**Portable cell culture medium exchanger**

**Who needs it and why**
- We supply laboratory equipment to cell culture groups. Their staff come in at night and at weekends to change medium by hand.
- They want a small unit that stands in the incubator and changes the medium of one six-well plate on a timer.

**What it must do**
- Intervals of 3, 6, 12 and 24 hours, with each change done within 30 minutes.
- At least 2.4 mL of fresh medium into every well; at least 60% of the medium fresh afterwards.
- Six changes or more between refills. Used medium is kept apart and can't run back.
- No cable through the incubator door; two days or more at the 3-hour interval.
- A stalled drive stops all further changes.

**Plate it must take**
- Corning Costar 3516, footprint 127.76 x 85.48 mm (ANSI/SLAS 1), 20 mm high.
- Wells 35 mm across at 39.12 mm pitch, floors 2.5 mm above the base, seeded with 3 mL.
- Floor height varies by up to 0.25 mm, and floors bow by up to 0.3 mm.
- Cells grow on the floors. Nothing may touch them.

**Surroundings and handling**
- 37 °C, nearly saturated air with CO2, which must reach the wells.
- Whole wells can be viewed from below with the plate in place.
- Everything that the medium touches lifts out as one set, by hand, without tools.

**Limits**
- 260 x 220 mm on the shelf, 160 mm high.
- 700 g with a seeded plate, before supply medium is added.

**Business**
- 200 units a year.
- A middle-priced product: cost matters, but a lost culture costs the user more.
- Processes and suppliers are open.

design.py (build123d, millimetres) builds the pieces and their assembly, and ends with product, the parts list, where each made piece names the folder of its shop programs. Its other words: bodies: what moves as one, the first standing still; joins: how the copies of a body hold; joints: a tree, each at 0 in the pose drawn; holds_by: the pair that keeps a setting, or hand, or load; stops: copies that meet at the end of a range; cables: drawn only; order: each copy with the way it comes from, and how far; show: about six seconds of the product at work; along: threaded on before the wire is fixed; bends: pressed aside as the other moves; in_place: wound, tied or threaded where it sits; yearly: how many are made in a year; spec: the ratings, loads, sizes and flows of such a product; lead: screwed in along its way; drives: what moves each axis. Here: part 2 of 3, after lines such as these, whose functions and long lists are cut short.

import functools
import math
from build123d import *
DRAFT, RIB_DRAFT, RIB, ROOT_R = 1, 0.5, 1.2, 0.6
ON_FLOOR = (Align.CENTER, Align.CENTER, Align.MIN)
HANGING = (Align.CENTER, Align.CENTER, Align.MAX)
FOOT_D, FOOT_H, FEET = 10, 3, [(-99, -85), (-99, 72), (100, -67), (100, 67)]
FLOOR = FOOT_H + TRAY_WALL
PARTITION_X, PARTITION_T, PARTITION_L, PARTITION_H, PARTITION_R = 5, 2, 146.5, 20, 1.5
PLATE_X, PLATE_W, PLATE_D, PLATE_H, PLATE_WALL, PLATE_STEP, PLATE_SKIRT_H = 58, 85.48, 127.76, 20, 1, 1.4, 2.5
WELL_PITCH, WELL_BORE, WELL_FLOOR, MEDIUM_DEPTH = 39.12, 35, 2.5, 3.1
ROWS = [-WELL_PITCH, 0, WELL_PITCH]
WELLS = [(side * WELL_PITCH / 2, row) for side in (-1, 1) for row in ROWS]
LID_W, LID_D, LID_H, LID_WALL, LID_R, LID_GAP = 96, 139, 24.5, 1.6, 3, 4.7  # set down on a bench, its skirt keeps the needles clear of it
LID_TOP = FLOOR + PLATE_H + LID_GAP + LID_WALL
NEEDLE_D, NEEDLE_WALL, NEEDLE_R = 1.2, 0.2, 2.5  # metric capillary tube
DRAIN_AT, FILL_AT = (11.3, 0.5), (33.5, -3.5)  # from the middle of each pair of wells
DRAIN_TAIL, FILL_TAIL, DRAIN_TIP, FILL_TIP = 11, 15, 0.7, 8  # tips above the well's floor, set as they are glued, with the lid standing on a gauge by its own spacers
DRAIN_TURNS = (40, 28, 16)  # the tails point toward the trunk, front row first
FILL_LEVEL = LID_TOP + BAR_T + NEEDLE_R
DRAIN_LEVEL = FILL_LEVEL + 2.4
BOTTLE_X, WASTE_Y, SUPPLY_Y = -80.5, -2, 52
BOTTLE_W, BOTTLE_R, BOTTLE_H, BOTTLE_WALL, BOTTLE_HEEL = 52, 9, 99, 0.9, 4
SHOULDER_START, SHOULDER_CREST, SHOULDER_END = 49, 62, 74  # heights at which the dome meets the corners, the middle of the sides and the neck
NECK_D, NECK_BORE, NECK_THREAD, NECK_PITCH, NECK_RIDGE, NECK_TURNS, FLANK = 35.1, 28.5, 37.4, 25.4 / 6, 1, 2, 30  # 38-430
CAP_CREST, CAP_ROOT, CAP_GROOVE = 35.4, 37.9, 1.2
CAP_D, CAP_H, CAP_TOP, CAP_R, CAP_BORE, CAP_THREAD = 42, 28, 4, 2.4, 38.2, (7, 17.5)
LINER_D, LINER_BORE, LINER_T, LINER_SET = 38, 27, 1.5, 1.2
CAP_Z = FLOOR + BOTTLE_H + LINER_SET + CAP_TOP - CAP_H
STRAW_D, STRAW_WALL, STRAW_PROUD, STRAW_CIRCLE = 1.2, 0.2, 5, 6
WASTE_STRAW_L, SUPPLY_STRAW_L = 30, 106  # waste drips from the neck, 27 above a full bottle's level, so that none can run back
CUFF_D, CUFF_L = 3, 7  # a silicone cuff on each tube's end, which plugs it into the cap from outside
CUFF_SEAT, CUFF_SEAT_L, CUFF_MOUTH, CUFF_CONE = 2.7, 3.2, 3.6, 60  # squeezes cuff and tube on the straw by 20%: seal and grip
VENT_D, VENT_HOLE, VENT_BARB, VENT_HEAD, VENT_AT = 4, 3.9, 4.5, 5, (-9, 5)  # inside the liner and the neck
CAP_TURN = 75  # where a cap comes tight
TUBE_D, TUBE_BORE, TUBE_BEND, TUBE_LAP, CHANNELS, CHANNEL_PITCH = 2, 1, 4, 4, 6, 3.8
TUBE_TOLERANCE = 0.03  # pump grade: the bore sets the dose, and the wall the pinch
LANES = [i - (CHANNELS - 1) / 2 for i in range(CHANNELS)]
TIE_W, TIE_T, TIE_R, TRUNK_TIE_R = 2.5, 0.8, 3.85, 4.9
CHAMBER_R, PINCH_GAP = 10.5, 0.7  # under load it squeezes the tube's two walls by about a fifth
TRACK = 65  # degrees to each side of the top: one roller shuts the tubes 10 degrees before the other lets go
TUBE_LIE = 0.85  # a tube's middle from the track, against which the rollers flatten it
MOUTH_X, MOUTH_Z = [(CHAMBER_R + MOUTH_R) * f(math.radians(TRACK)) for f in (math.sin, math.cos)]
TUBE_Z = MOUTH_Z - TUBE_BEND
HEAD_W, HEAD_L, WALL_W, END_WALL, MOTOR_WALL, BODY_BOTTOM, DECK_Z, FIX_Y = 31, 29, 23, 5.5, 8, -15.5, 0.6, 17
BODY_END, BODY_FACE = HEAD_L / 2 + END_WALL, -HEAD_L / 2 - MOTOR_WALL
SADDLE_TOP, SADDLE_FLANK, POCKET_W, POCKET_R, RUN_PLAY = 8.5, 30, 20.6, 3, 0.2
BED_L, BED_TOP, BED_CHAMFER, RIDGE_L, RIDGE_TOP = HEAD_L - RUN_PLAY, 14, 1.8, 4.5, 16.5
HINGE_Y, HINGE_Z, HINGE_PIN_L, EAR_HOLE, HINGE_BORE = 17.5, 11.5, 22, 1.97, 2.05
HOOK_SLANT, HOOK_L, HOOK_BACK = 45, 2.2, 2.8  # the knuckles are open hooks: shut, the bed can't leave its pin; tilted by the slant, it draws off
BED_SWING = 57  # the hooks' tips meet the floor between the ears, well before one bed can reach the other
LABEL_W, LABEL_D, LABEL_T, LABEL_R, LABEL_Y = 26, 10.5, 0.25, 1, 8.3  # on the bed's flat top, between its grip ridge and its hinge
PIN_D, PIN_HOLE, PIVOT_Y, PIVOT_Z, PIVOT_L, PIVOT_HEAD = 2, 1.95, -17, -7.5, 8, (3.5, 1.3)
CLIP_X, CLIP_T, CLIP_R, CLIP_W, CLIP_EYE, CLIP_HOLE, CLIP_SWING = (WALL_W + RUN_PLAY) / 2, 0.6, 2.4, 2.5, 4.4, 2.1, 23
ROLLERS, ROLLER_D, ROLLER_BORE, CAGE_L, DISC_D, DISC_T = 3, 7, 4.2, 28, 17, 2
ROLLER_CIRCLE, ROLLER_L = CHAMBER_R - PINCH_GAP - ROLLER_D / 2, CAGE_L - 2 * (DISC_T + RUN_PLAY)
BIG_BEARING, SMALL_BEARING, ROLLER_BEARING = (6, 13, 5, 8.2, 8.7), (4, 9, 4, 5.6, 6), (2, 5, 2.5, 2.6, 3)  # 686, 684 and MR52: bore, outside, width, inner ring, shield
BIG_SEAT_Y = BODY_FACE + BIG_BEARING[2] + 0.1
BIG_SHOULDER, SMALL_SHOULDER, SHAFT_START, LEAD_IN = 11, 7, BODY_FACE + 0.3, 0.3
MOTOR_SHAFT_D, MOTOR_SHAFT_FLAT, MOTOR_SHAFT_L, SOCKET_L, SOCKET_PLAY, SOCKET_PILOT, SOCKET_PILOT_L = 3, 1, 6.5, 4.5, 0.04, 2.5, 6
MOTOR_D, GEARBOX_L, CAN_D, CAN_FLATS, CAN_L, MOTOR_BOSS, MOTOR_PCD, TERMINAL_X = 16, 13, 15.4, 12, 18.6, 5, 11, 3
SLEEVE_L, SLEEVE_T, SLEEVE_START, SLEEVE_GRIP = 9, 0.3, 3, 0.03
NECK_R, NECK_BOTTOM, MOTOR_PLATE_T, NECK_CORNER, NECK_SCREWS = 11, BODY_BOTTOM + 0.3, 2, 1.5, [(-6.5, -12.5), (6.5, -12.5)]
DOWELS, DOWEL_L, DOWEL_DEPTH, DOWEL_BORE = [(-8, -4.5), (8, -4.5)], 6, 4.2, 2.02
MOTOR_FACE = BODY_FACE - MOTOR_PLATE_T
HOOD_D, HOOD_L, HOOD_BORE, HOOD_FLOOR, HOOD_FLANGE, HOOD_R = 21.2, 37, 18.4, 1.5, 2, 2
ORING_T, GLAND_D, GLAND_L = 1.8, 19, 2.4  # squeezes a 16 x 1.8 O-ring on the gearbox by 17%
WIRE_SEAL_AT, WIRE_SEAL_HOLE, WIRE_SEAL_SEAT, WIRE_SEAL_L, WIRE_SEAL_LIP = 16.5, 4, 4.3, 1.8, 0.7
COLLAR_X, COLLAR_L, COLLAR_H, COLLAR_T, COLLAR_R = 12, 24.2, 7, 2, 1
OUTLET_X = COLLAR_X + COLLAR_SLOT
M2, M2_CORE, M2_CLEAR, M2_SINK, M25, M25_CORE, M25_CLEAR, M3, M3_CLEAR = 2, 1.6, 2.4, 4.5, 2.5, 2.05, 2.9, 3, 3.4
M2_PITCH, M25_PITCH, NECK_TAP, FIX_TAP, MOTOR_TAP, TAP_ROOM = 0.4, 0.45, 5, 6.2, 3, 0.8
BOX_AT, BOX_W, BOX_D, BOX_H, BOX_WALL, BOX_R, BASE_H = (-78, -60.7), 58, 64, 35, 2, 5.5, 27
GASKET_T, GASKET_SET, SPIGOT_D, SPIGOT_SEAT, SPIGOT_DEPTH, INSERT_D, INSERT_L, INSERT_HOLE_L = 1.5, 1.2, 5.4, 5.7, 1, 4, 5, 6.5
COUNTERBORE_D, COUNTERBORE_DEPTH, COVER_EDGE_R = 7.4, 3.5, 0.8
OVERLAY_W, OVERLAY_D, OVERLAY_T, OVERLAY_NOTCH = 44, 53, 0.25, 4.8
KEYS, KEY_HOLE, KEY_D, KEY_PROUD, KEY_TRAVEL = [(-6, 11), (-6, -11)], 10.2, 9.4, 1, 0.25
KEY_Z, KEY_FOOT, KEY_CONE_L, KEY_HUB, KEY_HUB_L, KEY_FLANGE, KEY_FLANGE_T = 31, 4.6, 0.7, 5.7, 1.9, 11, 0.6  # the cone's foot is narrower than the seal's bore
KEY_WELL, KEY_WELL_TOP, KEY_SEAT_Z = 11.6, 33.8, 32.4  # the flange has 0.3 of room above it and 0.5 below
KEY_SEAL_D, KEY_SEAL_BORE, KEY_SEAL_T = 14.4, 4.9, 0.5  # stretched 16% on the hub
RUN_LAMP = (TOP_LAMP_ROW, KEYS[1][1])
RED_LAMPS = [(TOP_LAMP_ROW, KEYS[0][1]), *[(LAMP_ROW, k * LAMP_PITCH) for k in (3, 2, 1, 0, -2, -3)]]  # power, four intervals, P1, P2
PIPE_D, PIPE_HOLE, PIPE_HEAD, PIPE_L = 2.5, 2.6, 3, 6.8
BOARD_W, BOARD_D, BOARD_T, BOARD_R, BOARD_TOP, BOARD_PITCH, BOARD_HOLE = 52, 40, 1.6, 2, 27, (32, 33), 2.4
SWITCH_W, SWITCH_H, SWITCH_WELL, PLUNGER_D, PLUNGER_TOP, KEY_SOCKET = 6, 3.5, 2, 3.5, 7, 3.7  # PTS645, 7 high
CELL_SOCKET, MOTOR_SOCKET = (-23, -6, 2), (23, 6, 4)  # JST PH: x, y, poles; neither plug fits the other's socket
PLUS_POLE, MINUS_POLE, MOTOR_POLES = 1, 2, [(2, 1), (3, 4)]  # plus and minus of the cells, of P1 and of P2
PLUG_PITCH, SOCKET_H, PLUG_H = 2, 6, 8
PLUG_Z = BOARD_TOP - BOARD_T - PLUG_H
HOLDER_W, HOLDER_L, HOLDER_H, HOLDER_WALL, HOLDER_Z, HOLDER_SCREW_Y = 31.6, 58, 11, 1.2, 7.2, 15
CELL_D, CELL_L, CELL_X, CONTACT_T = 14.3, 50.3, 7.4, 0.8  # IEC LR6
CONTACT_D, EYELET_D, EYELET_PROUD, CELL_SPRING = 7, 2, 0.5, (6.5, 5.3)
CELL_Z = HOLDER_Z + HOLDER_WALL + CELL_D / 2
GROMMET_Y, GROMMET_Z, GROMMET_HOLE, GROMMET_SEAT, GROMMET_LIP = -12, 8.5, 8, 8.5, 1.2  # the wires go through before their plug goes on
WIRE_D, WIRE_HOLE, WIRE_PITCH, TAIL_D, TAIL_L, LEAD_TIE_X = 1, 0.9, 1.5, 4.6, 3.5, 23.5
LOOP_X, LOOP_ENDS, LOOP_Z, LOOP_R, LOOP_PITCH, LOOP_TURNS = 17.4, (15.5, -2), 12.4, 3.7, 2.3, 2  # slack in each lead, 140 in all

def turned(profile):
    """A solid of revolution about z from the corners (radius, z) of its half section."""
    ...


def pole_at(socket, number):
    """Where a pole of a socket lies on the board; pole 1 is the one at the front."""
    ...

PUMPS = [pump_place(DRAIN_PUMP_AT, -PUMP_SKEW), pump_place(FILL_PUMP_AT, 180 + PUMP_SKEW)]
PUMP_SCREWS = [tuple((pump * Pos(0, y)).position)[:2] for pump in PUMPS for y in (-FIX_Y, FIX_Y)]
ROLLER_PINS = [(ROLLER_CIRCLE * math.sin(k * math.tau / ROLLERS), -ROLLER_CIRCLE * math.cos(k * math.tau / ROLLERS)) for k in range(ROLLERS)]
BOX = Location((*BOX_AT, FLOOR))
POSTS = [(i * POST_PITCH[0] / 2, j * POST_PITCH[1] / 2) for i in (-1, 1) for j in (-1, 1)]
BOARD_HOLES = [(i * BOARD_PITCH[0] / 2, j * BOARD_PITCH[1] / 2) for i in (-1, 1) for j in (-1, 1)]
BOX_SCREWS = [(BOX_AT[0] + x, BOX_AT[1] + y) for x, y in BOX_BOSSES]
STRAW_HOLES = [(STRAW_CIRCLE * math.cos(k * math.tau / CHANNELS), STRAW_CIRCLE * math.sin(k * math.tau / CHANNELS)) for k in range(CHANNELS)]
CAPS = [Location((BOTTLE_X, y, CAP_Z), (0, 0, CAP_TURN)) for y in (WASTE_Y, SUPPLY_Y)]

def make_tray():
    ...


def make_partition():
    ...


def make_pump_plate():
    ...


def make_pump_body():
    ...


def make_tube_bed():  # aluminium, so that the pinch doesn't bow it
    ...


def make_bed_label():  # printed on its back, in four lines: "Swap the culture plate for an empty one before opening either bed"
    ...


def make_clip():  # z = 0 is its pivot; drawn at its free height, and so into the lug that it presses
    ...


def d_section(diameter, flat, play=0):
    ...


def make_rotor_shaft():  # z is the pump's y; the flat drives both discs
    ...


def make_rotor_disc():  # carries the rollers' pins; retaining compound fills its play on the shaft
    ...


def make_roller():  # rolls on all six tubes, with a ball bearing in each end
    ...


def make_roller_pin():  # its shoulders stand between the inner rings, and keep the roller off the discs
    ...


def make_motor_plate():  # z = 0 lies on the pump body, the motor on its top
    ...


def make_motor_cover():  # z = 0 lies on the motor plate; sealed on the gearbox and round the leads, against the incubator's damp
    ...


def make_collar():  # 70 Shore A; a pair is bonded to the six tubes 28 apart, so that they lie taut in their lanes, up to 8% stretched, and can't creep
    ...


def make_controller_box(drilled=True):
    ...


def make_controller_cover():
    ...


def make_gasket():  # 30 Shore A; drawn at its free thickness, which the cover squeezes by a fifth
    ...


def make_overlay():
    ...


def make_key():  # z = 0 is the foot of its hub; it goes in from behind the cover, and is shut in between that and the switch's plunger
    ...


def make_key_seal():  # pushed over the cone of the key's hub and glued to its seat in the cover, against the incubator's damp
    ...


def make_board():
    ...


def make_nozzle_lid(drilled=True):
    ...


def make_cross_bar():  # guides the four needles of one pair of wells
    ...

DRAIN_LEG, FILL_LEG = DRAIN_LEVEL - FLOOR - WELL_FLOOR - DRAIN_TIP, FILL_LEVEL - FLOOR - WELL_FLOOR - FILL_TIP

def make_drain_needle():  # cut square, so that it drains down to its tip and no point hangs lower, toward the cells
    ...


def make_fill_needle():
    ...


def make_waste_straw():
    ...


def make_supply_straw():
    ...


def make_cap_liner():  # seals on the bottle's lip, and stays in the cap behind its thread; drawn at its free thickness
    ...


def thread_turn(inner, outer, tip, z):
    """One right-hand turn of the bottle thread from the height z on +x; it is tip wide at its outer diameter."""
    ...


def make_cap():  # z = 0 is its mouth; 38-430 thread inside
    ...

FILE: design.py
# ---------------------------------------------------------------- tube runs

# How six tubes lie in a bundle: the pitch across it, and the height of its zigzag
TIED, SLACK, LOOSE, WIDE, OPEN, FLAT, TRUNK, FAN = (1.1, 2), (1.5, 2.4), (2, 3), (2.5, 4), (2.2, 5.5), (2.5, 0), (2.8, 0), (3.5, 0)

# Each station: the middle of the bundle, the way across it, and how it lies. Every run leads away from its pump.
WASTE_RUN = [((-42, -23, 28), (0.2, 1, -0.1), FAN), ((-46.5, -20, 45), (0, 1, -0.2), WIDE), ((-46, -13, 62), (0, 1, -0.6), LOOSE), ((-36.5, -2, 74), (-0.4, 1, -0.5), TIED),
             ((-27, 8, 88), (-0.4, 1, -0.4), WIDE), ((-22, 11, 105), (-0.2, 1, 0), LOOSE), ((-30, 8, 121), (0, 1, 0), SLACK), ((-45, 2.5, 129), (-0.25, 1, 0), TIED),
             ((-60, 0, 134), (0, 1, 0), LOOSE), ((-74, -1, 136), (0, 1, 0), WIDE), ((-81, -2, 126), (0, 1, 0), OPEN)]
SUPPLY_RUN = [((-43, 13, 27.5), (-0.2, 1, -0.3), FAN), ((-45, 22, 42), (0, 0.7, -0.7), WIDE), ((-36.5, 37.5, 57.5), (0, 0.8, -0.6), WIDE), ((-35, 46, 77), (0, 1, -0.2), LOOSE),
              ((-44, 50, 96), (0.2, 1, 0), WIDE), ((-57, 53, 112), (0.2, 1, -0.1), LOOSE), ((-66, 56, 128), (0.2, 1, -0.1), TIED), ((-73, 57, 136.5), (0, 1, 0), SLACK),
              ((-80, 56, 135), (0, 1, 0), LOOSE), ((-82, 53, 124), (0, 1, 0), OPEN)]
DRAIN_RUN = [((2, -30, 28.5), (-0.2, -1.1, 0.3), FAN), ((3, -14, 33), (0, -0.2, 1), FLAT), ((4.5, 10, 33), (0, 0, 1), LOOSE), ((3, 32.5, 34), (-0.1, 0, 1), SLACK)]
FILL_RUN = [((-2.5, 25.5, 26.5), (0.3, -1, 0.4), FAN), ((-4.5, 39, 31.5), (-0.1, -0.6, 0.9), LOOSE)]
TRUNK_RUN = [((0.5, 53.5, 36), (0, -0.1, 1), TIED), ((8.5, 67, 37.5), (-0.3, 0.3, 1), SLACK), ((28, 74.5, 38.5), (0, 0.8, 0.5), LOOSE), ((47.5, 75, 40), (0.1, 1, 0), TIED),
             ((57, 70.5, 39), (0.8, 0.7, 0), SLACK), ((60, 59, 37), (1, 0, 0), FLAT)]
LAYER_GAP, TRUNK_Y, DRAIN_LEAVES, FILL_LEAVES = 2.4, 46, 20, 5  # the trunk lies straight from TRUNK_Y on; each tube leaves it so far behind its row
NEEDLE_SEATS = [(-1, 2), (-1, 1), (-1, 0), (1, 0), (1, 1), (1, 2)]  # side and row for each lane: the outer lanes leave the trunk first
DRAIN_NEEDLES = [Location((PLATE_X + side * DRAIN_AT[0], ROWS[row] + DRAIN_AT[1], DRAIN_LEVEL), (0, 0, 90 + side * DRAIN_TURNS[row])) for side, row in NEEDLE_SEATS]
FILL_NEEDLES = [Location((PLATE_X + side * FILL_AT[0], ROWS[row] + FILL_AT[1], FILL_LEVEL), (0, 0, 90 + side * 90)) for side, row in NEEDLE_SEATS]


def frame(run, k):
    """The plane square to a run at its station k, with x across the bundle."""
    heading = (Vector(run[min(k + 1, len(run) - 1)][0]) - Vector(run[max(k - 1, 0)][0])).normalized()
    across = Vector(run[k][1]).normalized()
    return Plane(run[k][0], x_dir=across, z_dir=heading - across * heading.dot(across))


def lane_points(run, lane, layer=0):
    """Where one of six tubes passes each station; layer is 1 or -1 where two bundles lie on each other."""
    return [frame(run, k).from_local_coords((LANES[lane] * pitch, zigzag * (lane % 2 - 0.5) + layer * max(LAYER_GAP / 2, zigzag)))
            for k, (_, _, (pitch, zigzag)) in enumerate(run)]


def straw_of(pump, lane):
    """The lanes take the straws of their cap from back to front."""
    return sorted(range(CHANNELS), key=lambda k: -(CAPS[pump] * Pos(*STRAW_HOLES[k])).position.Y)[lane]


def chamber_path():
    """Through the head: in by one collar, round the mouth, along the track, and out the same way on the other side."""
    with BuildLine() as path:
        inlet = Line((-OUTLET_X, TUBE_Z), (-MOUTH_X, TUBE_Z))
        mouth = JernArc(inlet @ 1, (1, 0), TUBE_BEND, TRACK)
        JernArc(mouth @ 1, mouth % 1, CHAMBER_R - TUBE_LIE, -TRACK)
        mirror(about=Plane.YZ)
    return path.wire()


def flowing(points, start, end):
    """A smooth run through the points, as two tangent arcs from each to the next."""
    points = [Vector(p) for p in points]
    chords = [b - a for a, b in zip(points, points[1:])]
    ways = [start, *[(a / a.length**2 + b / b.length**2).normalized() for a, b in zip(chords, chords[1:])], end]
    arcs = []
    for a, chord, leaving, arriving in zip(points, chords, ways, ways[1:]):
        along, spread = chord.dot(leaving + arriving), 2 * (1 - leaving.dot(arriving))
        reach = chord.length**2 / (along + math.sqrt(along**2 + spread * chord.length**2))
        middle = a + (chord + (leaving - arriving) * reach) / 2
        for tip, heading in ((a, leaving), (a + chord, -arriving)):
            straight = heading.cross((middle - tip).normalized()).length < 1e-6
            arcs.append(Edge.make_line(tip, middle) if straight else Edge.make_tangent_arc(tip, heading, middle))
    return arcs


def tube_path(pump, lane):
    """One channel, in one length: from its straw through the pump and along the trunk to its needle. Lane 0 lies at the back of its pump."""
    draining, row, up = pump == 0, NEEDLE_SEATS[lane][1], Vector(0, 0, 1)
    left, bottle_run, lid_run = (-1, WASTE_RUN, DRAIN_RUN) if draining else (1, SUPPLY_RUN, FILL_RUN)
    channel = PUMPS[pump] * Pos(0, left * LANES[lane] * CHANNEL_PITCH) * Rot(90, 0, 0)
    bottle_side, lid_side = [(channel * Pos(x * OUTLET_X, TUBE_Z)).position for x in (left, -left)]
    across = (lid_side - bottle_side).normalized()
    straw_top = (CAPS[pump] * Pos(*STRAW_HOLES[straw_of(pump, lane)], CAP_H + STRAW_PROUD)).position
    to_bottle = lane_points(bottle_run, CHANNELS - 1 - lane)
    seat, tail, level = (DRAIN_NEEDLES[lane], DRAIN_TAIL, DRAIN_LEVEL) if draining else (FILL_NEEDLES[lane], FILL_TAIL, FILL_LEVEL)
    nozzle, nozzle_end = (seat * Pos(tail, 0)).position, (seat * Pos(tail - TUBE_LAP, 0)).position
    leaves = ROWS[row] + (DRAIN_LEAVES if draining else FILL_LEAVES)
    column = [Vector(PLATE_X + LANES[lane] * TRUNK[0], y, level) for y in (TRUNK_Y, leaves)]
    to_lid = [lid_side, *lane_points(lid_run, lane), *lane_points(TRUNK_RUN, lane, 1 if draining else -1)]
    forward, onto = Vector(0, -1, 0), (nozzle_end - nozzle).normalized()
    with BuildLine() as path:
        Line(straw_top - up * (STRAW_PROUD + CUFF_SEAT_L), straw_top)
        add(flowing([bottle_side, *to_bottle, straw_top], -across, -up))
        add(chamber_path().moved(channel))
        if leaves < TRUNK_Y:
            add(flowing([*to_lid, column[0]], across, forward))
            Line(*column)
            add(flowing([column[1], nozzle], forward, onto))
        else:
            add(flowing([*to_lid, nozzle], across, onto))
        Line(nozzle, nozzle_end)
    return path.wire()


def make_tube(pump, lane):  # drawn at its free size where it is pinched, gripped or stretched
    path = tube_path(pump, lane)
    walls, rims = [], []
    for diameter in (TUBE_D, TUBE_BORE):
        with BuildPart() as rod:
            with BuildSketch(Plane(path @ 0, z_dir=path % 0)):
                Circle(diameter / 2)
            sweep(path=path)
        ends = [rod.faces().filter_by(GeomType.PLANE).sort_by_distance(path @ end)[0] for end in (0, 1)]
        walls += [face for face in rod.faces() if face not in ends]
        rims.append([face.outer_wire() for face in ends])
    return Solid(Shell(walls + [Face(outer, [inner]) for outer, inner in zip(*rims)]))


# ---------------------------------------------------------------- bought parts

def pan_screw(diameter, length, head, height, point=0.3):
    with BuildPart() as screw:
        add(turned([(0, -length), (max(diameter / 2 - point, 0.2), -length), (diameter / 2, -length + point * (1 if point < 0.5 else 2)), (diameter / 2, 0), (head / 2, 0),
                    (head / 2, 0.45 * height), (0.3 * head, height), (0, height)]))
        with Locations((0, 0, height)), PolarLocations(0, 2, angular_range=180):
            Box(0.5 * head, 0.12 * head, 0.6 * height, align=HANGING, mode=Mode.SUBTRACT)
    return screw.part


def make_motor_screw():  # ISO 10642 M2x4
    with BuildPart() as screw:
        add(turned([(0, -4), (0.8, -4), (1, -3.8), (1, -1.24), (2.24, 0), (0, 0)]))
        with BuildSketch():
            RegularPolygon(0.65, 6, major_radius=False)
        extrude(amount=-0.8, mode=Mode.SUBTRACT)
    return screw.part


def dowel(diameter, length):
    with BuildPart() as pin:
        Cylinder(diameter / 2, length, align=ON_FLOOR)
        chamfer(pin.edges().filter_by(GeomType.CIRCLE), diameter / 10)
    return pin.part


def make_pivot_pin():  # DIN 1476; its three ridges, which bite into the hole, are left off
    head, height = PIVOT_HEAD
    with BuildPart() as pin:
        Cylinder(head / 2, height, align=ON_FLOOR)
        fillet(pin.edges().group_by(Axis.Z)[-1], height - LEAD_IN)
        Cylinder(PIN_D / 2, PIVOT_L, align=HANGING)
        chamfer(pin.edges().group_by(Axis.Z)[0], PIN_D / 10)
    return pin.part


def make_oring():
    with BuildPart() as ring:
        Torus((MOTOR_D + ORING_T) / 2, ORING_T / 2)
    return ring.part


def make_wire_seal():  # z = 0 is the motor cover's outside; squeezed in its hole and on both wires
    seat, lip = WIRE_SEAL_SEAT / 2, WIRE_SEAL_HOLE / 2 + WIRE_SEAL_LIP
    with BuildPart() as seal:
        add(turned([(0, WIRE_SEAL_LIP), (lip, WIRE_SEAL_LIP), (lip, 0), (seat, 0), (seat, -WIRE_SEAL_L), (seat + LEAD_IN, -WIRE_SEAL_L), (seat - LEAD_IN, -WIRE_SEAL_L - WIRE_SEAL_LIP), (0, -WIRE_SEAL_L - WIRE_SEAL_LIP)]))
        with GridLocations(WIRE_PITCH, 0, 2, 1):
            Hole(WIRE_HOLE / 2)
    return seal.part


def sleeve(outside, bore, length):
    return turned([(bore / 2, 0), (outside / 2, 0), (outside / 2, length), (bore / 2, length)])


def inner_ring(bearing):
    return sleeve(bearing[3], bearing[0], bearing[2])


def outer_ring(bearing):
    _, outside, width, _, shield = bearing
    edge = 0.3 if outside > 5 else 0.1
    return turned([(shield / 2, 0), (outside / 2 - edge, 0), (outside / 2, edge), (outside / 2, width - edge), (outside / 2 - edge, width), (shield / 2, width)])


def can_section(grip=0):
    with BuildSketch() as section:
        Circle(CAN_D / 2 - grip)
        Rectangle(CAN_D, CAN_FLATS - 2 * grip, mode=Mode.INTERSECT)
    return section.sketch


def make_lead_sleeve():  # shrunk over the can and both leads, so that no pull reaches the terminals
    with BuildSketch() as inside:
        add(can_section(SLEEVE_GRIP))
        corners = [(v.X, v.Y) for v in inside.vertices().group_by(Axis.Y)[-1].sort_by(Axis.X)]
        Polygon(corners[1], *[(side * 1.1 * WIRE_D, CAN_FLATS / 2 + 1.1 * WIRE_D) for side in (1, -1)], corners[0], align=None)
    with BuildPart() as shrunk:
        with BuildSketch():
            add(inside.sketch)
            offset(amount=SLEEVE_T)
            add(inside.sketch, mode=Mode.SUBTRACT)
        extrude(amount=SLEEVE_L)
    return shrunk.part


def make_gear_motor():  # z = 0 is its face, the shaft points to +z
    with BuildPart() as motor:
        Cylinder(MOTOR_D / 2, GEARBOX_L, align=HANGING)
        Cylinder(MOTOR_BOSS / 2 - 0.02, 1, align=ON_FLOOR)
        with BuildSketch(Plane.XY.offset(-GEARBOX_L)):
            add(can_section())
        extrude(amount=-CAN_L)
        with Locations((0, 0, -GEARBOX_L - CAN_L)), GridLocations(2 * TERMINAL_X, 0, 2, 1):
            Box(0.4, 1.5, 2, align=HANGING)
        with Locations((0, 0, 1)):
            Hole(MOTOR_SHAFT_D / 2 + 0.02, 6)
        with GridLocations(MOTOR_PCD, 0, 2, 1):
            Hole(M2 / 2, MOTOR_TAP)
    return motor.part


def make_motor_shaft():
    with BuildPart() as shaft:
        with Locations((0, 0, 1.5)):
            Cylinder(MOTOR_SHAFT_D / 2, 6.4, align=HANGING)
        extrude(d_section(MOTOR_SHAFT_D, MOTOR_SHAFT_FLAT), amount=MOTOR_SHAFT_L - 0.1, dir=(0, 0, 1))
        chamfer(shaft.edges().group_by(Axis.Z)[-1], LEAD_IN)
    return shaft.part


def make_well_plate():  # Corning Costar 3516, ANSI/SLAS 1
    with BuildPart() as plate:
        with BuildSketch():
            RectangleRounded(PLATE_W, PLATE_D, 3)
        extrude(amount=PLATE_SKIRT_H)
        with BuildSketch():
            RectangleRounded(PLATE_W - 2 * PLATE_STEP, PLATE_D - 2 * PLATE_STEP, 2)
        extrude(amount=PLATE_H)
        for inset, height in ((PLATE_WALL, PLATE_SKIRT_H - PLATE_WALL), (PLATE_STEP + PLATE_WALL, PLATE_H - PLATE_WALL)):
            with BuildSketch():
                RectangleRounded(PLATE_W - 2 * inset, PLATE_D - 2 * inset, 2)
            extrude(amount=height, mode=Mode.SUBTRACT)
        with Locations((0, 0, PLATE_H)), Locations(*WELLS):
            Cylinder(WELL_BORE / 2 + PLATE_WALL, PLATE_H - WELL_FLOOR + PLATE_WALL, align=HANGING)
            Hole(WELL_BORE / 2, PLATE_H - WELL_FLOOR)
    return plate.part


def make_medium():  # 3 mL, with a hole where the drain needle stands in it
    with BuildPart() as medium:
        Cylinder(WELL_BORE / 2, MEDIUM_DEPTH, align=ON_FLOOR)
        with Locations((math.hypot(WELL_PITCH / 2 - DRAIN_AT[0], DRAIN_AT[1]), 0)):
            Hole(NEEDLE_D / 2 + 0.1)
    return medium.part


def bottle_body(wall, neck):
    """A square prism under a round dome, which cuts an arch into each side."""
    corner = math.hypot(BOTTLE_W / 2 - BOTTLE_R, BOTTLE_W / 2 - BOTTLE_R) + BOTTLE_R + 0.1 - wall
    with BuildPart() as body:
        with BuildSketch(Plane.XY.offset(wall)):
            RectangleRounded(BOTTLE_W - 2 * wall, BOTTLE_W - 2 * wall, BOTTLE_R - wall)
        extrude(amount=BOTTLE_H - wall)
        fillet(body.edges().group_by(Axis.Z)[0], BOTTLE_HEEL - wall)
        with BuildSketch(Plane.XZ):
            with BuildLine():
                dome = ThreePointArc((corner, SHOULDER_START), (BOTTLE_W / 2 - wall, SHOULDER_CREST - wall / 2), (NECK_D / 2 - wall, SHOULDER_END - wall))
                Polyline(dome @ 1, (neck / 2, SHOULDER_END + 2), (neck / 2, BOTTLE_H), (0, BOTTLE_H), (0, 0), (corner, 0), dome @ 0)
            make_face()
        revolve(axis=Axis.Z, mode=Mode.INTERSECT)
    return body.part


def make_bottle():
    play = CAP_GROOVE - NECK_RIDGE + (CAP_ROOT - NECK_THREAD) * math.tan(math.radians(FLANK))
    start = CAP_Z - FLOOR + 2 * NECK_PITCH - play / 2
    with BuildPart() as bottle:
        add(bottle_body(0, NECK_D))
        for k in range(NECK_TURNS):  # 38-430 neck; the cap bears on the thread's lower flank, and its liner on the lip
            add(thread_turn(NECK_D - 0.4, NECK_THREAD, NECK_RIDGE, start + k * NECK_PITCH).rotate(Axis.Z, CAP_TURN))
        add(bottle_body(BOTTLE_WALL, NECK_BORE), mode=Mode.SUBTRACT)
    return bottle.part


def make_vent():  # 0.2 micron filter plug, barbed under the cap; its porous core is drawn solid
    shank, barb, head = VENT_D / 2, VENT_BARB / 2, VENT_HEAD / 2
    return turned([(0, -CAP_TOP - 1.5), (shank - LEAD_IN, -CAP_TOP - 1.5), (barb, -CAP_TOP), (shank, -CAP_TOP), (shank, 0), (head, 0), (head, 0.6), (0, 0.6)])


def tie(radius):
    with BuildPart() as band:
        Cylinder(radius + TIE_T, TIE_W)
        with Locations((0, radius + 1.8)):
            Box(3.6, 3.2, TIE_W + 1.2)
        Hole(radius)
    return band.part


def make_cell_holder():
    with BuildPart() as holder:
        Box(HOLDER_W, HOLDER_L, HOLDER_H, align=ON_FLOOR)
        with Locations((0, 0, HOLDER_WALL)):
            Box(2 * CELL_X, HOLDER_L - 2 * HOLDER_WALL, HOLDER_H, align=ON_FLOOR, mode=Mode.SUBTRACT)
        with Locations((0, 0, CELL_Z - HOLDER_Z)), GridLocations(2 * CELL_X, 0, 2, 1):  # the side walls snap over the cells
            Cylinder(CELL_D / 2, HOLDER_L - 2 * HOLDER_WALL, rotation=(90, 0, 0), mode=Mode.SUBTRACT)
        with GridLocations(0, 2 * HOLDER_SCREW_Y, 1, 2):
            Hole(BOARD_HOLE / 2)
        with Locations(Plane.XZ), Locations((0, CELL_Z - HOLDER_Z)), GridLocations(2 * CELL_X, 0, 2, 1):
            Hole(EYELET_D / 2)
    return holder.part


def cell_contact(sprung):  # on an eyelet through the holder's end wall; the spring bears on a cell's minus end
    with BuildPart() as contact:
        Cylinder(CONTACT_D / 2, CONTACT_T, align=ON_FLOOR)
        Cylinder(EYELET_D / 2, HOLDER_WALL + EYELET_PROUD, align=HANGING)
        if sprung:
            add(sleeve(*CELL_SPRING, HOLDER_L - 2 * HOLDER_WALL - CONTACT_T - CELL_L))
    return contact.part


def make_cell_bridge():  # joins the two cells in series
    with BuildPart() as bridge:
        with BuildSketch():
            Rectangle(2 * CELL_X, CONTACT_D / 2)
        extrude(amount=CONTACT_T)
        for side in (-1, 1):
            with Locations((side * CELL_X, 0)):
                add(cell_contact(side < 0))
    return bridge.part


def make_cell():  # z = 0 is its minus end
    return turned([(0, 0), (6.75, 0), (CELL_D / 2, 0.5), (CELL_D / 2, 48.6), (6.75, 49.1), (2.55, 49.1), (2.55, CELL_L), (0, CELL_L)])


def make_switch():
    with BuildPart() as switch:
        Box(SWITCH_W, SWITCH_W, SWITCH_H, align=ON_FLOOR)
        with Locations((0, 0, SWITCH_H)):
            Hole(PLUNGER_D / 2 + 0.03, SWITCH_WELL)
    return switch.part


def make_socket(poles):  # hangs under the board; the slot keys its plug
    span = (poles - 1) * PLUG_PITCH
    with BuildPart() as socket:
        Box(4.5, span + 3.9, SOCKET_H, align=HANGING)
        with Locations((0, 0, -1.5)):
            Box(3.3, span + 2.8, SOCKET_H, align=HANGING, mode=Mode.SUBTRACT)
            with Locations((2, 0, 0)):
                Box(1, span - 1, SOCKET_H, align=HANGING, mode=Mode.SUBTRACT)
    return socket.part


def make_plug(poles):
    span = (poles - 1) * PLUG_PITCH
    with BuildPart() as plug:
        with Locations((0, 0, -1.5)):
            Box(3.34, span + 2.84, PLUG_H - 1.5, align=HANGING)
            with Locations((1.8, 0, 0)):
                Box(0.8, span - 1.1, PLUG_H - 1.5, align=HANGING)
        with Locations((0, 0, 0.8 - PLUG_H)):
            Box(4.5, span + 3.8, 0.8, align=HANGING)
    return plug.part


def make_grommet():  # z = 0 is the wall's outside; squeezed in its hole and on each wire
    seat, lip, inside = GROMMET_SEAT / 2, GROMMET_HOLE / 2 + GROMMET_LIP, -BOX_WALL - GROMMET_LIP
    with BuildPart() as grommet:
        add(turned([(0, GROMMET_LIP), (lip, GROMMET_LIP), (lip, 0), (seat, 0), (seat, -BOX_WALL), (lip, -BOX_WALL), (lip, inside),
                    (TAIL_D / 2, inside), (TAIL_D / 2, inside - TAIL_L), (0, inside - TAIL_L)]))
        with GridLocations(WIRE_PITCH, WIRE_PITCH, 2, 2):
            Hole(WIRE_HOLE / 2)
    return grommet.part


if __name__ == "__main__":
    along = lambda y: Pos(0, y) * Rot(-90, 0, 0)  # a piece's z along +y
    against = lambda y: Pos(0, y) * Rot(90, 0, 0)  # and along -y
    under = Rot(180, 0, 0)
    lid_z, board_z, cells_end = LID_TOP - LID_H, BOARD_TOP - BOARD_T, HOLDER_L / 2 - HOLDER_WALL
    wall_x = BOX_W / 2 - (BASE_H - GROMMET_Z) * math.tan(math.radians(DRAFT))
    collars = [Pos(side * COLLAR_X, 0, TUBE_Z) * Rot(0, side * 90, 0) * Rot(0, 0, 90) for side in (-1, 1)]

    body, bed, bed_label, clip, shaft, disc, roller = make_pump_body(), make_tube_bed(), make_bed_label(), make_clip(), make_rotor_shaft(), make_rotor_disc(), make_roller()
    motor, motor_shaft, motor_plate, motor_cover, collar = make_gear_motor(), make_motor_shaft(), make_motor_plate(), make_motor_cover(), make_collar()
    bottle, cap, liner, waste_straw, supply_straw, vent, medium = make_bottle(), make_cap(), make_cap_liner(), make_waste_straw(), make_supply_straw(), make_vent(), make_medium()
    bar, drain_needle, fill_needle, cuff = make_cross_bar(), make_drain_needle(), make_fill_needle(), sleeve(CUFF_D, TUBE_D, CUFF_L)
    key, key_seal, switch, cell, lead_sleeve, oring, wire_seal = make_key(), make_key_seal(), make_switch(), make_cell(), make_lead_sleeve(), make_oring(), make_wire_seal()
    motor_screw, neck_screw, pump_screw, cover_screw = make_motor_screw(), pan_screw(2, 8, 4, 1.6, 0.24), pan_screw(2.5, 8, 5, 2.1), pan_screw(3, 10, 5.6, 2.4, 0.36)
    tapping_screw = pan_screw(2.2, 6.5, 4.2, 1.8, 0.9)
    pivot_pin, hinge_pin, roller_pin, motor_dowel = make_pivot_pin(), dowel(PIN_D, HINGE_PIN_L), make_roller_pin(), dowel(PIN_D, DOWEL_L)
    plunger = dowel(PLUNGER_D, PLUNGER_TOP - SWITCH_H + SWITCH_WELL - KEY_TRAVEL)
    insert = turned([(M3 / 2, 0), (INSERT_D / 2, 0), (INSERT_D / 2, -INSERT_L), (M3 / 2, -INSERT_L)])
    pipe = turned([(0, OVERLAY_T - PIPE_L), (PIPE_D / 2, OVERLAY_T - PIPE_L), (PIPE_D / 2, 0), (PIPE_HEAD / 2, 0), (PIPE_HEAD / 2, OVERLAY_T), (0, OVERLAY_T + 0.1)])
    foot, small_tie, trunk_tie = turned([(0, 0), (FOOT_D / 2, 0), (4.2, -FOOT_H), (0, -FOOT_H)]), tie(TIE_R), tie(TRUNK_TIE_R)
    big_inner, big_outer, small_inner, small_outer = inner_ring(BIG_BEARING), outer_ring(BIG_BEARING), inner_ring(SMALL_BEARING), outer_ring(SMALL_BEARING)
    roller_inner, roller_outer = inner_ring(ROLLER_BEARING), outer_ring(ROLLER_BEARING)
    axles = [pump * along(0) * Pos(x, y) for pump in PUMPS for x, y in ROLLER_PINS]
    roller_ends = [axle * Pos(0, 0, z) for axle in axles for z in (-ROLLER_L / 2, ROLLER_L / 2 - ROLLER_BEARING[2])]
    assembly = Compound(children=[
        Location((0, 0, FOOT_H)) * make_tray(),  # Tray-1
        *[Location((x, y, FOOT_H)) * foot for x, y in FEET],  # Foot
        Location(Plane.YZ.offset(PARTITION_X - PARTITION_T / 2)) * Pos(0, FLOOR) * make_partition(),  # Partition-1
        Location((0, 0, FLOOR)) * make_pump_plate(),  # Pump plate-1
        *[Location((x, y, FOOT_H)) * under * pump_screw for x, y in PUMP_SCREWS],  # Pump screw
        *[pump * body for pump in PUMPS],  # Pump body
        *[pump * against(BODY_FACE + DOWEL_DEPTH) * Pos(x, z) * motor_dowel for pump in PUMPS for x, z in DOWELS],  # Dowel
        *[pump * against(BIG_SEAT_Y) * big_outer for pump in PUMPS],  # Big bearing
        *[pump * against(BIG_SEAT_Y) * big_inner for pump in PUMPS],  # Big bearing inner ring
        *[pump * along(HEAD_L / 2) * small_outer for pump in PUMPS],  # Small bearing
        *[pump * along(HEAD_L / 2) * small_inner for pump in PUMPS],  # Small bearing inner ring
        *[pump * along(0) * shaft for pump in PUMPS],  # Rotor shaft
        *[pump * along(y) * disc for pump in PUMPS for y in (-CAGE_L / 2, CAGE_L / 2 - DISC_T)],  # Rotor disc
        *[axle * Pos(0, 0, -CAGE_L / 2) * roller_pin for axle in axles],  # Roller pin
        *[axle * Pos(0, 0, -ROLLER_L / 2) * roller for axle in axles],  # Roller
        *[place * roller_outer for place in roller_ends],  # Roller bearing
        *[place * roller_inner for place in roller_ends],  # Roller bearing inner ring
        *[pump * against(BODY_FACE) * motor_plate for pump in PUMPS],  # Motor plate
        *[pump * along(MOTOR_FACE) * motor for pump in PUMPS],  # Gear motor
        *[pump * along(MOTOR_FACE) * motor_shaft for pump in PUMPS],  # Gear motor shaft
        *[pump * along(MOTOR_FACE - GEARBOX_L - CAN_L + SLEEVE_START) * lead_sleeve for pump in PUMPS],  # Lead sleeve
        *[pump * Pos(side * MOTOR_PCD / 2, 0) * along(BODY_FACE) * motor_screw for pump in PUMPS for side in (-1, 1)],  # Motor screw
        *[pump * against(MOTOR_FACE - GLAND_L / 2) * oring for pump in PUMPS],  # Motor seal
        *[pump * against(MOTOR_FACE) * motor_cover for pump in PUMPS],  # Motor cover
        *[pump * Pos(0, MOTOR_FACE - WIRE_SEAL_AT, -HOOD_D / 2) * under * wire_seal for pump in PUMPS],  # Wire seal
        *[pump * against(MOTOR_FACE - HOOD_FLANGE) * Pos(x, z) * neck_screw for pump in PUMPS for x, z in NECK_SCREWS],  # Neck screw
        *[pump * bed for pump in PUMPS],  # Tube bed
        *[pump * Pos(0, LABEL_Y, BED_TOP) * bed_label for pump in PUMPS],  # Bed label
        *[pump * Pos(-HINGE_PIN_L / 2, HINGE_Y, HINGE_Z) * Rot(0, 90, 0) * hinge_pin for pump in PUMPS],  # Hinge pin
        *[pump * Pos(0, PIVOT_Y, PIVOT_Z) * clip for pump in PUMPS],  # Clip
        *[pump * Pos(side * (CLIP_X + CLIP_T + RUN_PLAY / 2), PIVOT_Y, PIVOT_Z) * Rot(0, side * 90, 0) * pivot_pin for pump in PUMPS for side in (-1, 1)],  # Pivot pin
        *[PUMPS[0] * place * collar for place in collars],  # Drain collar
        *[PUMPS[1] * place * collar for place in collars],  # Supply collar
        BOX * make_controller_box(),  # Controller box-1
        *[Location((x, y, FOOT_H)) * under * tapping_screw for x, y in BOX_SCREWS],  # Box screw
        *[BOX * Pos(x, y, BASE_H - SPIGOT_DEPTH) * insert for x, y in POSTS],  # Insert
        BOX * Pos(wall_x, GROMMET_Y, GROMMET_Z) * Rot(0, 90, 0) * make_grommet(),  # Grommet-1
        BOX * Pos(LEAD_TIE_X, GROMMET_Y, GROMMET_Z) * Rot(0, 90, 90) * tie(TAIL_D / 2 - 0.15),  # Lead tie-1
        BOX * Pos(0, 0, HOLDER_Z) * make_cell_holder(),  # Cell holder-1
        *[BOX * Pos(0, y, HOLDER_Z + HOLDER_WALL) * tapping_screw for y in (-HOLDER_SCREW_Y, HOLDER_SCREW_Y)],  # Holder screw
        BOX * Pos(-CELL_X, 0, CELL_Z) * against(cells_end) * cell_contact(sprung=False),  # Plus contact-1
        BOX * Pos(CELL_X, 0, CELL_Z) * against(cells_end) * cell_contact(sprung=True),  # Minus contact-1
        BOX * Pos(0, 0, CELL_Z) * along(-cells_end) * make_cell_bridge(),  # Cell bridge-1
        *[BOX * Rot(0, 0, turn) * Pos(-CELL_X, 0, CELL_Z) * along(cells_end - CONTACT_T - CELL_L) * cell for turn in (0, 180)],  # Cell
        BOX * Pos(0, 0, BASE_H - (GASKET_T - GASKET_SET) / 2) * make_gasket(),  # Gasket-1
        BOX * make_controller_cover(),  # Controller cover-1
        *[BOX * Pos(x, y, BOX_H - COUNTERBORE_DEPTH) * cover_screw for x, y in POSTS],  # Cover screw
        BOX * Pos(0, 0, BOX_H) * make_overlay(),  # Overlay-1
        BOX * Pos(*RUN_LAMP, BOX_H) * pipe,  # Green light pipe-1
        *[BOX * Pos(x, y, BOX_H) * pipe for x, y in RED_LAMPS],  # Red light pipe
        BOX * Pos(0, 0, board_z) * make_board(),  # Board-1
        *[BOX * Pos(x, y, board_z) * under * tapping_screw for x, y in BOARD_HOLES],  # Board screw
        *[BOX * Pos(x, y, BOARD_TOP) * switch for x, y in KEYS],  # Switch
        *[BOX * Pos(x, y, BOARD_TOP + SWITCH_H - SWITCH_WELL + KEY_TRAVEL) * plunger for x, y in KEYS],  # Switch plunger
        *[BOX * Pos(x, y, KEY_Z) * key for x, y in KEYS],  # Key
        *[BOX * Pos(x, y, KEY_SEAT_Z - KEY_SEAL_T) * key_seal for x, y in KEYS],  # Key seal
        BOX * Pos(*CELL_SOCKET[:2], board_z) * make_socket(CELL_SOCKET[2]),  # Cell socket-1
        BOX * Pos(*CELL_SOCKET[:2], board_z) * make_plug(CELL_SOCKET[2]),  # Cell plug-1
        BOX * Pos(*MOTOR_SOCKET[:2], board_z) * make_socket(MOTOR_SOCKET[2]),  # Motor socket-1
        BOX * Pos(*MOTOR_SOCKET[:2], board_z) * make_plug(MOTOR_SOCKET[2]),  # Motor plug-1
        *[Location((BOTTLE_X, y, FLOOR)) * bottle for y in (WASTE_Y, SUPPLY_Y)],  # Bottle
        CAPS[0] * cap,  # Waste cap-1
        CAPS[1] * cap,  # Supply cap-1
        *[place * Pos(0, 0, CAP_H - CAP_TOP - (LINER_SET + LINER_T) / 2) * liner for place in CAPS],  # Cap liner
        *[CAPS[0] * Pos(x, y, CAP_H + STRAW_PROUD - WASTE_STRAW_L) * waste_straw for x, y in STRAW_HOLES],  # Waste straw
        *[CAPS[1] * Pos(x, y, CAP_H + STRAW_PROUD - SUPPLY_STRAW_L) * supply_straw for x, y in STRAW_HOLES],  # Straw
        *[place * Pos(x, y, CAP_H - CUFF_SEAT_L) * cuff for place in CAPS for x, y in STRAW_HOLES],  # Tube cuff
        *[place * Pos(*VENT_AT, CAP_H) * vent for place in CAPS],  # Vent
        Location((PLATE_X, 0, FLOOR)) * make_well_plate(),  # Six-well plate-1
        *[Location((PLATE_X + x, y, FLOOR + WELL_FLOOR), (0, 0, math.degrees(math.atan2(DRAIN_AT[1], math.copysign(DRAIN_AT[0], x) - x)))) * medium for x, y in WELLS],  # Medium
        Location((PLATE_X, 0, lid_z)) * make_nozzle_lid(),  # Nozzle lid-1
        *[Location((PLATE_X, row, LID_TOP)) * bar for row in ROWS],  # Cross bar
        *[place * drain_needle for place in DRAIN_NEEDLES],  # Drain needle
        *[place * fill_needle for place in FILL_NEEDLES],  # Fill needle
        Location() * make_tube(0, 0),  # Drain tube A3-1
        Location() * make_tube(0, 1),  # Drain tube A2-1
        Location() * make_tube(0, 2),  # Drain tube A1-1
        Location() * make_tube(0, 3),  # Drain tube B1-1
        Location() * make_tube(0, 4),  # Drain tube B2-1
        Location() * make_tube(0, 5),  # Drain tube B3-1
        Location() * make_tube(1, 0),  # Supply tube A3-1
        Location() * make_tube(1, 1),  # Supply tube A2-1
        Location() * make_tube(1, 2),  # Supply tube A1-1
        Location() * make_tube(1, 3),  # Supply tube B1-1
        Location() * make_tube(1, 4),  # Supply tube B2-1
        Location() * make_tube(1, 5),  # Supply tube B3-1
        *[Location(frame(run, k)) * small_tie for run in (WASTE_RUN, SUPPLY_RUN) for k in range(len(run)) if run[k][2] == TIED],  # Tie
        *[Location(frame(TRUNK_RUN, k)) * trunk_tie for k in range(len(TRUNK_RUN)) if TRUNK_RUN[k][2] == TIED],  # Trunk tie
    ])


def copies(name, *numbers):
    """The names of copies 1 to n, or of copies m to n."""
    return [f"{name}-{k}" for k in range(numbers[0] if len(numbers) > 1 else 1, numbers[-1] + 1)]


def made(folder, material, finish, **more):
    return {"folder": folder, "material": material, "finish": finish, **more}


def bought(name, finish, material, grams, **more):
    return {"bought": name, "finish": finish, "material": material, "grams": grams, **more}


def thread(diameter, pitch, start, end):
    return {"male": False, "d": diameter, "pitch": pitch, "from": list(start), "to": list(end)}


def at(place, *point):
    return [round(v, 2) for v in (place * Pos(*point)).position]


def way(place, *direction):
    return [round(v, 4) for v in (place * Pos(*direction)).position - place.position]


WELL_NAMES = [f"{'A' if side < 0 else 'B'}{row + 1}" for side, row in NEEDLE_SEATS]
TUBES = [[f"{kind} tube {well}" for well in WELL_NAMES] for kind in ("Drain", "Supply")]
DUTIES, CAP_NAMES, STRAWS = ["drain", "fill"], ["Waste cap-1", "Supply cap-1"], ["Waste straw", "Straw"]
GEAR_MOTOR = "spur gear motor 16 mm, 3 V 0.6 W, 1000:1, 10 rpm"
PUMP_TUBE = f"silicone tube {TUBE_BORE} x {TUBE_D}, pump grade, bore and wall within {TUBE_TOLERANCE}"
HOLDER = "battery holder 2 x AA with spring contacts"
SWITCH = "tact switch 6 x 6 x 7, 1.6 N"
FILL_REVS, DRAIN_REVS = 75, 120  # rotor turns for one change: 2.7 mL in, and a stroke of 4.3 mL out, which ends in air and so resets each well to its needle's 0.67 mL
ROLLER_SPIN = -(CHAMBER_R - PINCH_GAP) / (ROLLER_D / 2)  # turns on its pin for each turn of the rotor


def pair(name, n):
    """The n-th two copies."""
    return copies(name, 2 * n - 1, 2 * n)


def rollers_of(p):
    return range(ROLLERS * p + 1, ROLLERS * (p + 1) + 1)


def cuff_of(p, lane):
    return f"Tube cuff-{CHANNELS * p + straw_of(p, lane) + 1}"


def pump_bodies(p):
    n, duty = p + 1, DUTIES[p]
    rotor = [f"{name}-{n}" for name in ("Rotor shaft", "Gear motor shaft", "Big bearing inner ring", "Small bearing inner ring")] + pair("Rotor disc", n)
    rotor += [copy for r in rollers_of(p) for copy in (f"Roller pin-{r}", *pair("Roller bearing inner ring", r))]
    return {f"{duty} rotor": rotor, **{f"{duty} roller {k}": [f"Roller-{r}", *pair("Roller bearing", r)] for k, r in enumerate(rollers_of(p), 1)},
            f"{duty} bed": [f"Tube bed-{n}", f"Bed label-{n}"], f"{duty} clip": [f"Clip-{n}"]}


def pump_joins(p):
    n = p + 1
    joins = [[copy, f"Pump body-{n}", "press"] for copy in (*pair("Dowel", n), *pair("Pivot pin", n), f"Hinge pin-{n}", f"Big bearing-{n}", f"Small bearing-{n}")]
    joins += [[f"{size} bearing inner ring-{n}", f"Rotor shaft-{n}", "press"] for size in ("Big", "Small")]
    joins += [[disc, f"Rotor shaft-{n}", "glue"] for disc in pair("Rotor disc", n)]
    for r in rollers_of(p):
        joins += [[copy, f"Roller pin-{r}", "press"] for copy in pair("Rotor disc", n)]
        joins += [[bearing, f"Roller-{r}", "press"] for bearing in pair("Roller bearing", r)]
    joins += [[f"Lead sleeve-{n}", f"Gear motor-{n}", "press"]]  # shrunk on
    joins += [[f"Bed label-{n}", f"Tube bed-{n}", "glue"]]
    joins += [[f"Wire seal-{n}", f"Motor cover-{n}", "snap"], [f"Cap liner-{n}", CAP_NAMES[p], "snap"], [f"Vent-{n}", CAP_NAMES[p], "snap"]]
    for lane, tube in enumerate(TUBES[p]):
        joins += [[f"{tube}-1", f"{('Drain', 'Fill')[p]} needle-{lane + 1}", "press"], [f"{tube}-1", f"{STRAWS[p]}-{straw_of(p, lane) + 1}", "press"]]
        joins += [[cuff_of(p, lane), piece, "press"] for piece in (f"{tube}-1", CAP_NAMES[p])]
        joins += [[f"{tube}-1", collar, "glue"] for collar in copies(f"{('Drain', 'Supply')[p]} collar", 2)]  # silicone to silicone, with medical RTV silicone adhesive
    return joins


def pump_joints(p):
    n, duty, pump = p + 1, DUTIES[p], PUMPS[p]
    shaft, latch = way(pump, 0, -1, 0), [f"Clip-{n}", f"Tube bed-{n}"]
    return [
        {"name": f"{duty} pump", "type": "hinge", "on": "frame", "moves": f"{duty} rotor", "at": at(pump, 0, 0, 0), "axis": shaft},
        *[{"name": f"{duty} roller {k}", "type": "hinge", "on": f"{duty} rotor", "moves": f"{duty} roller {k}", "at": at(pump, x, 0, -y), "axis": shaft} for k, (x, y) in enumerate(ROLLER_PINS, 1)],
        {"name": f"{duty} clip", "type": "hinge", "on": "frame", "moves": f"{duty} clip", "at": at(pump, 0, PIVOT_Y, PIVOT_Z), "axis": way(pump, 1, 0, 0), "range": [0, CLIP_SWING], "holds_by": latch},
        {"name": f"{duty} bed", "type": "hinge", "on": "frame", "moves": f"{duty} bed", "at": at(pump, 0, HINGE_Y, HINGE_Z), "axis": way(pump, -1, 0, 0), "range": [0, BED_SWING],
         "after": {f"{duty} clip": CLIP_SWING}, "holds_by": "hand"}]  # shut, the clip holds it; unlatched, it is tilted by hand and drawn off its pin, or it falls back on the tubes


def pump_steps(p):
    n, pump = p + 1, PUMPS[p]
    from_motor, from_end = {"from": way(pump, 0, -1, 0)}, {"from": way(pump, 0, 1, 0)}
    first_disc, second_disc = pair("Rotor disc", n)
    return [
        *[{"group": f"roller {r}", "steps": [  # each bearing is pressed by its outer ring, and the pin drops in between the two
            {"put": [f"Roller-{r}"]},
            {"put": [f"Roller bearing-{2 * r - 1}", f"Roller bearing inner ring-{2 * r - 1}"], **from_motor, "travel": 5},
            {"put": [f"Roller pin-{r}"], **from_end, "travel": 30},
            {"put": [f"Roller bearing-{2 * r}", f"Roller bearing inner ring-{2 * r}"], **from_end, "travel": 8}]} for r in rollers_of(p)],
        {"group": f"cage {n}", "steps": [{"put": [first_disc]}, *[{"put": [f"@roller {r}"], **from_end, "travel": 5} for r in rollers_of(p)], {"put": [second_disc], **from_end, "travel": 5}]},
        {"group": f"motor {n}", "steps": [{"put": [f"Gear motor-{n}", f"Gear motor shaft-{n}"]}, {"put": [f"Lead sleeve-{n}"], **from_motor, "travel": 16}, {"put": [f"Motor seal-{n}"], **from_end, "travel": 10},
                                          {"put": [f"Motor plate-{n}"], **from_end, "travel": 10}, {"put": pair("Motor screw", n), **from_end, "travel": 10}]},
        {"group": f"pump {n}", "steps": [
            {"put": [f"Pump body-{n}"]},
            {"put": pair("Dowel", n), **from_motor, "travel": 6},
            {"put": [f"Small bearing-{n}", f"Small bearing inner ring-{n}"], **from_motor, "travel": 45},
            {"put": [f"@cage {n}"], **ABOVE, "travel": 26},
            {"put": [f"Rotor shaft-{n}"], **from_motor, "travel": 44},
            {"put": [f"Big bearing-{n}", f"Big bearing inner ring-{n}"], **from_motor, "travel": 8},
            {"put": [f"@motor {n}"], **from_motor, "travel": 10},
            {"put": [f"Motor cover-{n}"], **from_motor, "travel": 40},
            {"put": [f"Wire seal-{n}"], **BELOW, "travel": 8},
            {"put": pair("Neck screw", n), **from_motor, "travel": 45},
            {"put": [f"Hinge pin-{n}"], "from": way(pump, 1, 0, 0), "travel": 28},
            {"put": [f"Clip-{n}"], **ABOVE, "travel": 28},
            *[{"put": [pin], "from": way(pump, side, 0, 0), "travel": 12} for pin, side in zip(pair("Pivot pin", n), (-1, 1))]]}]


def bed_step(p):
    """With its clip swung back, a bed is brought in tilted from the plate's side, slid under its hinge pin, and laid down on the tubes."""
    n, pump = p + 1, PUMPS[p]
    return {"put": [f"Tube bed-{n}"], "turn": {"at": at(pump, 0, HINGE_Y, HINGE_Z), "axis": way(pump, -1, 0, 0), "angle": 90 - HOOK_SLANT},
            "path": [way(pump, 0, -HOOK_L - PIN_D, 0), [0, 0, BED_TOP], [2 * HEAD_W, 0, 0]], "aside": {f"Clip-{n}": way(pump, 0, -MOTOR_WALL, 0)}}


def pumping(duty, turn):
    return {f"{duty} pump": turn, **{f"{duty} roller {k + 1}": round(turn * ROLLER_SPIN) for k in range(ROLLERS)}}


def mouth(p, lane, in_bottle):
    """Just inside one end of a channel: the foot of its straw, or the tip of its needle."""
    if in_bottle:
        return at(CAPS[p], *STRAW_HOLES[straw_of(p, lane)], CAP_H + STRAW_PROUD - (WASTE_STRAW_L, SUPPLY_STRAW_L)[p] + 1)
    return at((DRAIN_NEEDLES, FILL_NEEDLES)[p][lane], 0, 0, 1 - (DRAIN_LEG, FILL_LEG)[p])


def wire(finish, *points):
    return {"d": WIRE_D, "finish": finish, "through": [["frame", [round(v, 2) for v in point]] for point in points]}


def alongside(points, side):
    """The same way for one wire of a pair; side is its offset at the first point, and is carried along without a twist."""
    points, side, run = [Vector(point) for point in points], Vector(side), []
    for k, point in enumerate(points):
        heading = (points[min(k + 1, len(points) - 1)] - points[max(k - 1, 0)]).normalized()
        side = (side - heading * side.dot(heading)).normalized() * side.length
        run.append(point + side)
    return run


def service_loop(socket, pole, out, up):
    """A lead's slack, so that the cover can be laid aside with both plugs in: two turns beside the cells, then up to its pole. The wire lies out and up from its bundle's middle."""
    side, (x, y), radius, points = math.copysign(1, socket[0]), pole_at(socket, pole), LOOP_R - up, []
    for half in range(2 * LOOP_TURNS):
        for angle in range(180 * half, 180 * half + 181, 45):
            points.append((LOOP_X + out + LOOP_PITCH * angle / 360, LOOP_ENDS[half % 2] + radius * math.sin(math.radians(angle)), LOOP_Z - radius * math.cos(math.radians(angle))))
        points.append((points[-1][0], sum(LOOP_ENDS) / 2, points[-1][2]))
    u, _, w = points.pop()
    rise = [(u + 0.3, side * y - 1.2, w + 1.2), (abs(x), side * y, w + 4.5), (abs(x), side * y, PLUG_Z)]
    return [at(BOX, side * u, side * v, w) for u, v, w in points + rise]


def pump_lead(p, pole):
    """One of a motor's two wires: from its terminal out through the seal, along the head below the tubes, and over the tray's floor to the grommet. No tube passes under it."""
    pump, apart, tail, seal = PUMPS[p], pole * 0.55, MOTOR_FACE - GEARBOX_L - CAN_L, MOTOR_FACE - WIRE_SEAL_AT
    beside, level = pole * WIRE_PITCH / 2, GROMMET_Z + (0.5 - p) * WIRE_PITCH
    in_cover = [(pole * TERMINAL_X, tail - 1.5, -0.8), (pole * 1.8, tail - 2.3, -4.4), (apart, tail + 0.8, -6.6), (apart, tail + SLEEVE_START, -6.55),
                (apart, tail + SLEEVE_START + SLEEVE_L, -6.55), (beside, seal - 0.8, -7.5), (beside, seal, -9.6), (beside, seal, -11.2)]
    on_head = [at(pump, *point) for point in ((0, seal + 1.2, -13.5), (0.8, seal + 4.5, -14.4), (4, -32, -14.2), (12, -28.5, -12), (16.8, -21, -9), (17.3, -8, -6.5), (17.3, 8, -5))]
    if p == 0:
        route = [(0.6, -17, 18.5), (-1.5, -11, 24), (-3.5, -7.5, 32), (-8, -6.2, 39), (-14, -6.2, 40), (-19, -6.2, 35), (-19.5, -6.2, 22), (-20.5, -6.2, 11), (-26, -6.2, 7.4),
                 (-32, -7.5, 6.8), (-38.5, -16, 6.2), (-41.5, -32, 6.2), (-42.5, -50, 8), (-42.5, -64, 13.5)]
    else:
        route = [(-36.5, -2.5, 22), (-38, -5, 33), (-40, -5.5, 44), (-42, -6, 48), (-45.5, -6.5, 49), (-48.5, -7, 46.5), (-49.5, -7.5, 40), (-49, -8.5, 20), (-48, -15, 9), (-45.5, -32, 6.5),
                 (-45.5, -50, 7), (-43.5, -64, 11)]
    in_box = [(33.5, GROMMET_Y + 1.3 - beside, level), *[(inward, GROMMET_Y - beside, level) for inward in (30, 25.5, 22)],
              (18.8 - apart, GROMMET_Y + 1.2 - beside, level), (LOOP_X - apart, GROMMET_Y + 6, level), (LOOP_X - apart, sum(LOOP_ENDS) / 2, level + 0.2)]
    return wire("#e6d75a plastic", *[at(pump, *point) for point in in_cover], *alongside(on_head + route, way(pump, apart, 0, 0)), *[at(BOX, *point) for point in in_box],
                *service_loop(MOTOR_SOCKET, MOTOR_POLES[p][pole > 0], -apart, 0.55 - 1.1 * p))


def cell_lead(plus):
    """From a contact of the holder, along its end wall and down beside it: red from plus to the socket's plus pole, black from minus."""
    side, end, top = -1 if plus else 1, HOLDER_L / 2 - HOLDER_WALL - CONTACT_T / 2, CELL_Z + CONTACT_D / 2
    over, apart = top + 2.1 + side * 0.6, side * 0.6
    points = [(side * CELL_X, end, top), (side * CELL_X - 1, end, over - 0.9), (side * CELL_X - 4, end + 0.2, over), (-14.5, end - 1, over), (-16.5, 21, over - 0.4), (-LOOP_X, 14, 15.5 + apart),
              (-LOOP_X, 6, 9.8 + apart), (-LOOP_X, -sum(LOOP_ENDS) / 2, LOOP_Z - LOOP_R + apart)]
    return wire("red plastic" if plus else "black plastic", *[at(BOX, *point) for point in points], *service_loop(CELL_SOCKET, PLUS_POLE if plus else MINUS_POLE, 0, apart))


ABOVE, BELOW, JOG = {"from": [0, 0, 1]}, {"from": [0, 0, -1]}, 240
product = {
    "name": "Portable cell culture medium exchanger",
    "yearly": 200,
    "pieces": {
        "Tray": made("tray", "ABS", "white plastic"),
        "Partition": made("partition", "acrylic", "clear"),
        "Pump plate": made("pump_plate", "aluminium 5052-H32", "aluminium"),
        "Pump body": made("pump_body", "acetal (POM)", "black plastic", threads=[
            *[thread(M2, M2_PITCH, (x, BODY_FACE, z), (x, BODY_FACE + NECK_TAP, z)) for x, z in NECK_SCREWS],
            *[thread(M25, M25_PITCH, (0, y, BODY_BOTTOM), (0, y, BODY_BOTTOM + FIX_TAP)) for y in (-FIX_Y, FIX_Y)]]),
        "Tube bed": made("tube_bed", "aluminium 6061-T6", "black anodised"),
        "Bed label": made("bed_label", "PET", "#f2c53a plastic"),
        "Rotor shaft": made("rotor_shaft", "stainless steel 303", "stainless steel"),
        "Rotor disc": made("rotor_disc", "aluminium 5052-H32", "black anodised"),
        "Roller": made("roller", "aluminium 6061-T6", "aluminium"),
        "Roller pin": made("roller_pin", "stainless steel 303", "stainless steel"),
        "Motor plate": made("motor_plate", "aluminium 5052-H32", "black anodised"),
        "Motor cover": made("motor_cover", "acetal (POM)", "black plastic"),
        "Clip": made("clip", "stainless spring steel 301", "stainless steel", flexible=True),
        "Drain collar": made("collar", "silicone", "black rubber"),
        "Supply collar": made("collar", "silicone", "white rubber"),
        "Controller box": made("controller_box", "ABS", "#dcdccf plastic"),
        "Controller cover": made("controller_cover", "ABS", "#e9e9dc plastic"),
        "Gasket": made("gasket", "silicone", "light grey rubber"),
        "Overlay": made("overlay", "PET", "white plastic"),
        "Key": made("key", "acetal (POM)", "#6cc3ad plastic"),
        "Key seal": made("key_seal", "rubber EPDM", "black rubber"),
        "Board": made("board", "FR4", "green"),  # conformally coated, against dew in the incubator
        "Waste cap": made("cap", "PP", "black plastic"),
        "Supply cap": made("cap", "PP", "white plastic"),
        "Cap liner": made("cap_liner", "silicone", "white rubber"),
        "Straw": made("straw", "PP", "white plastic"),
        "Waste straw": made("waste_straw", "PP", "white plastic"),
        "Nozzle lid": made("nozzle_lid", "PC", "clear #b9a27c plastic"),
        "Cross bar": made("cross_bar", "PC", "clear #b9a27c plastic"),
        "Drain needle": made("drain_needle", "stainless steel 304", "stainless steel"),
        "Fill needle": made("fill_needle", "stainless steel 304", "stainless steel"),
        **{name: bought(PUMP_TUBE, "#e0443a plastic", "silicone", 1.3, tube=TUBE_D) for names in TUBES for name in names},  # clear tube, red with medium
        "Tube cuff": bought(f"silicone tube {TUBE_D} x {CUFF_D}, cut {CUFF_L} long", "#d98c8c rubber", "silicone", 0.03),  # clear, tinted by the medium in its tube
        "Tie": bought("cable tie 2.5 x 100", "white plastic", "PA6", 0.1),
        "Trunk tie": bought("cable tie 2.5 x 100", "white plastic", "PA6", 0.1),
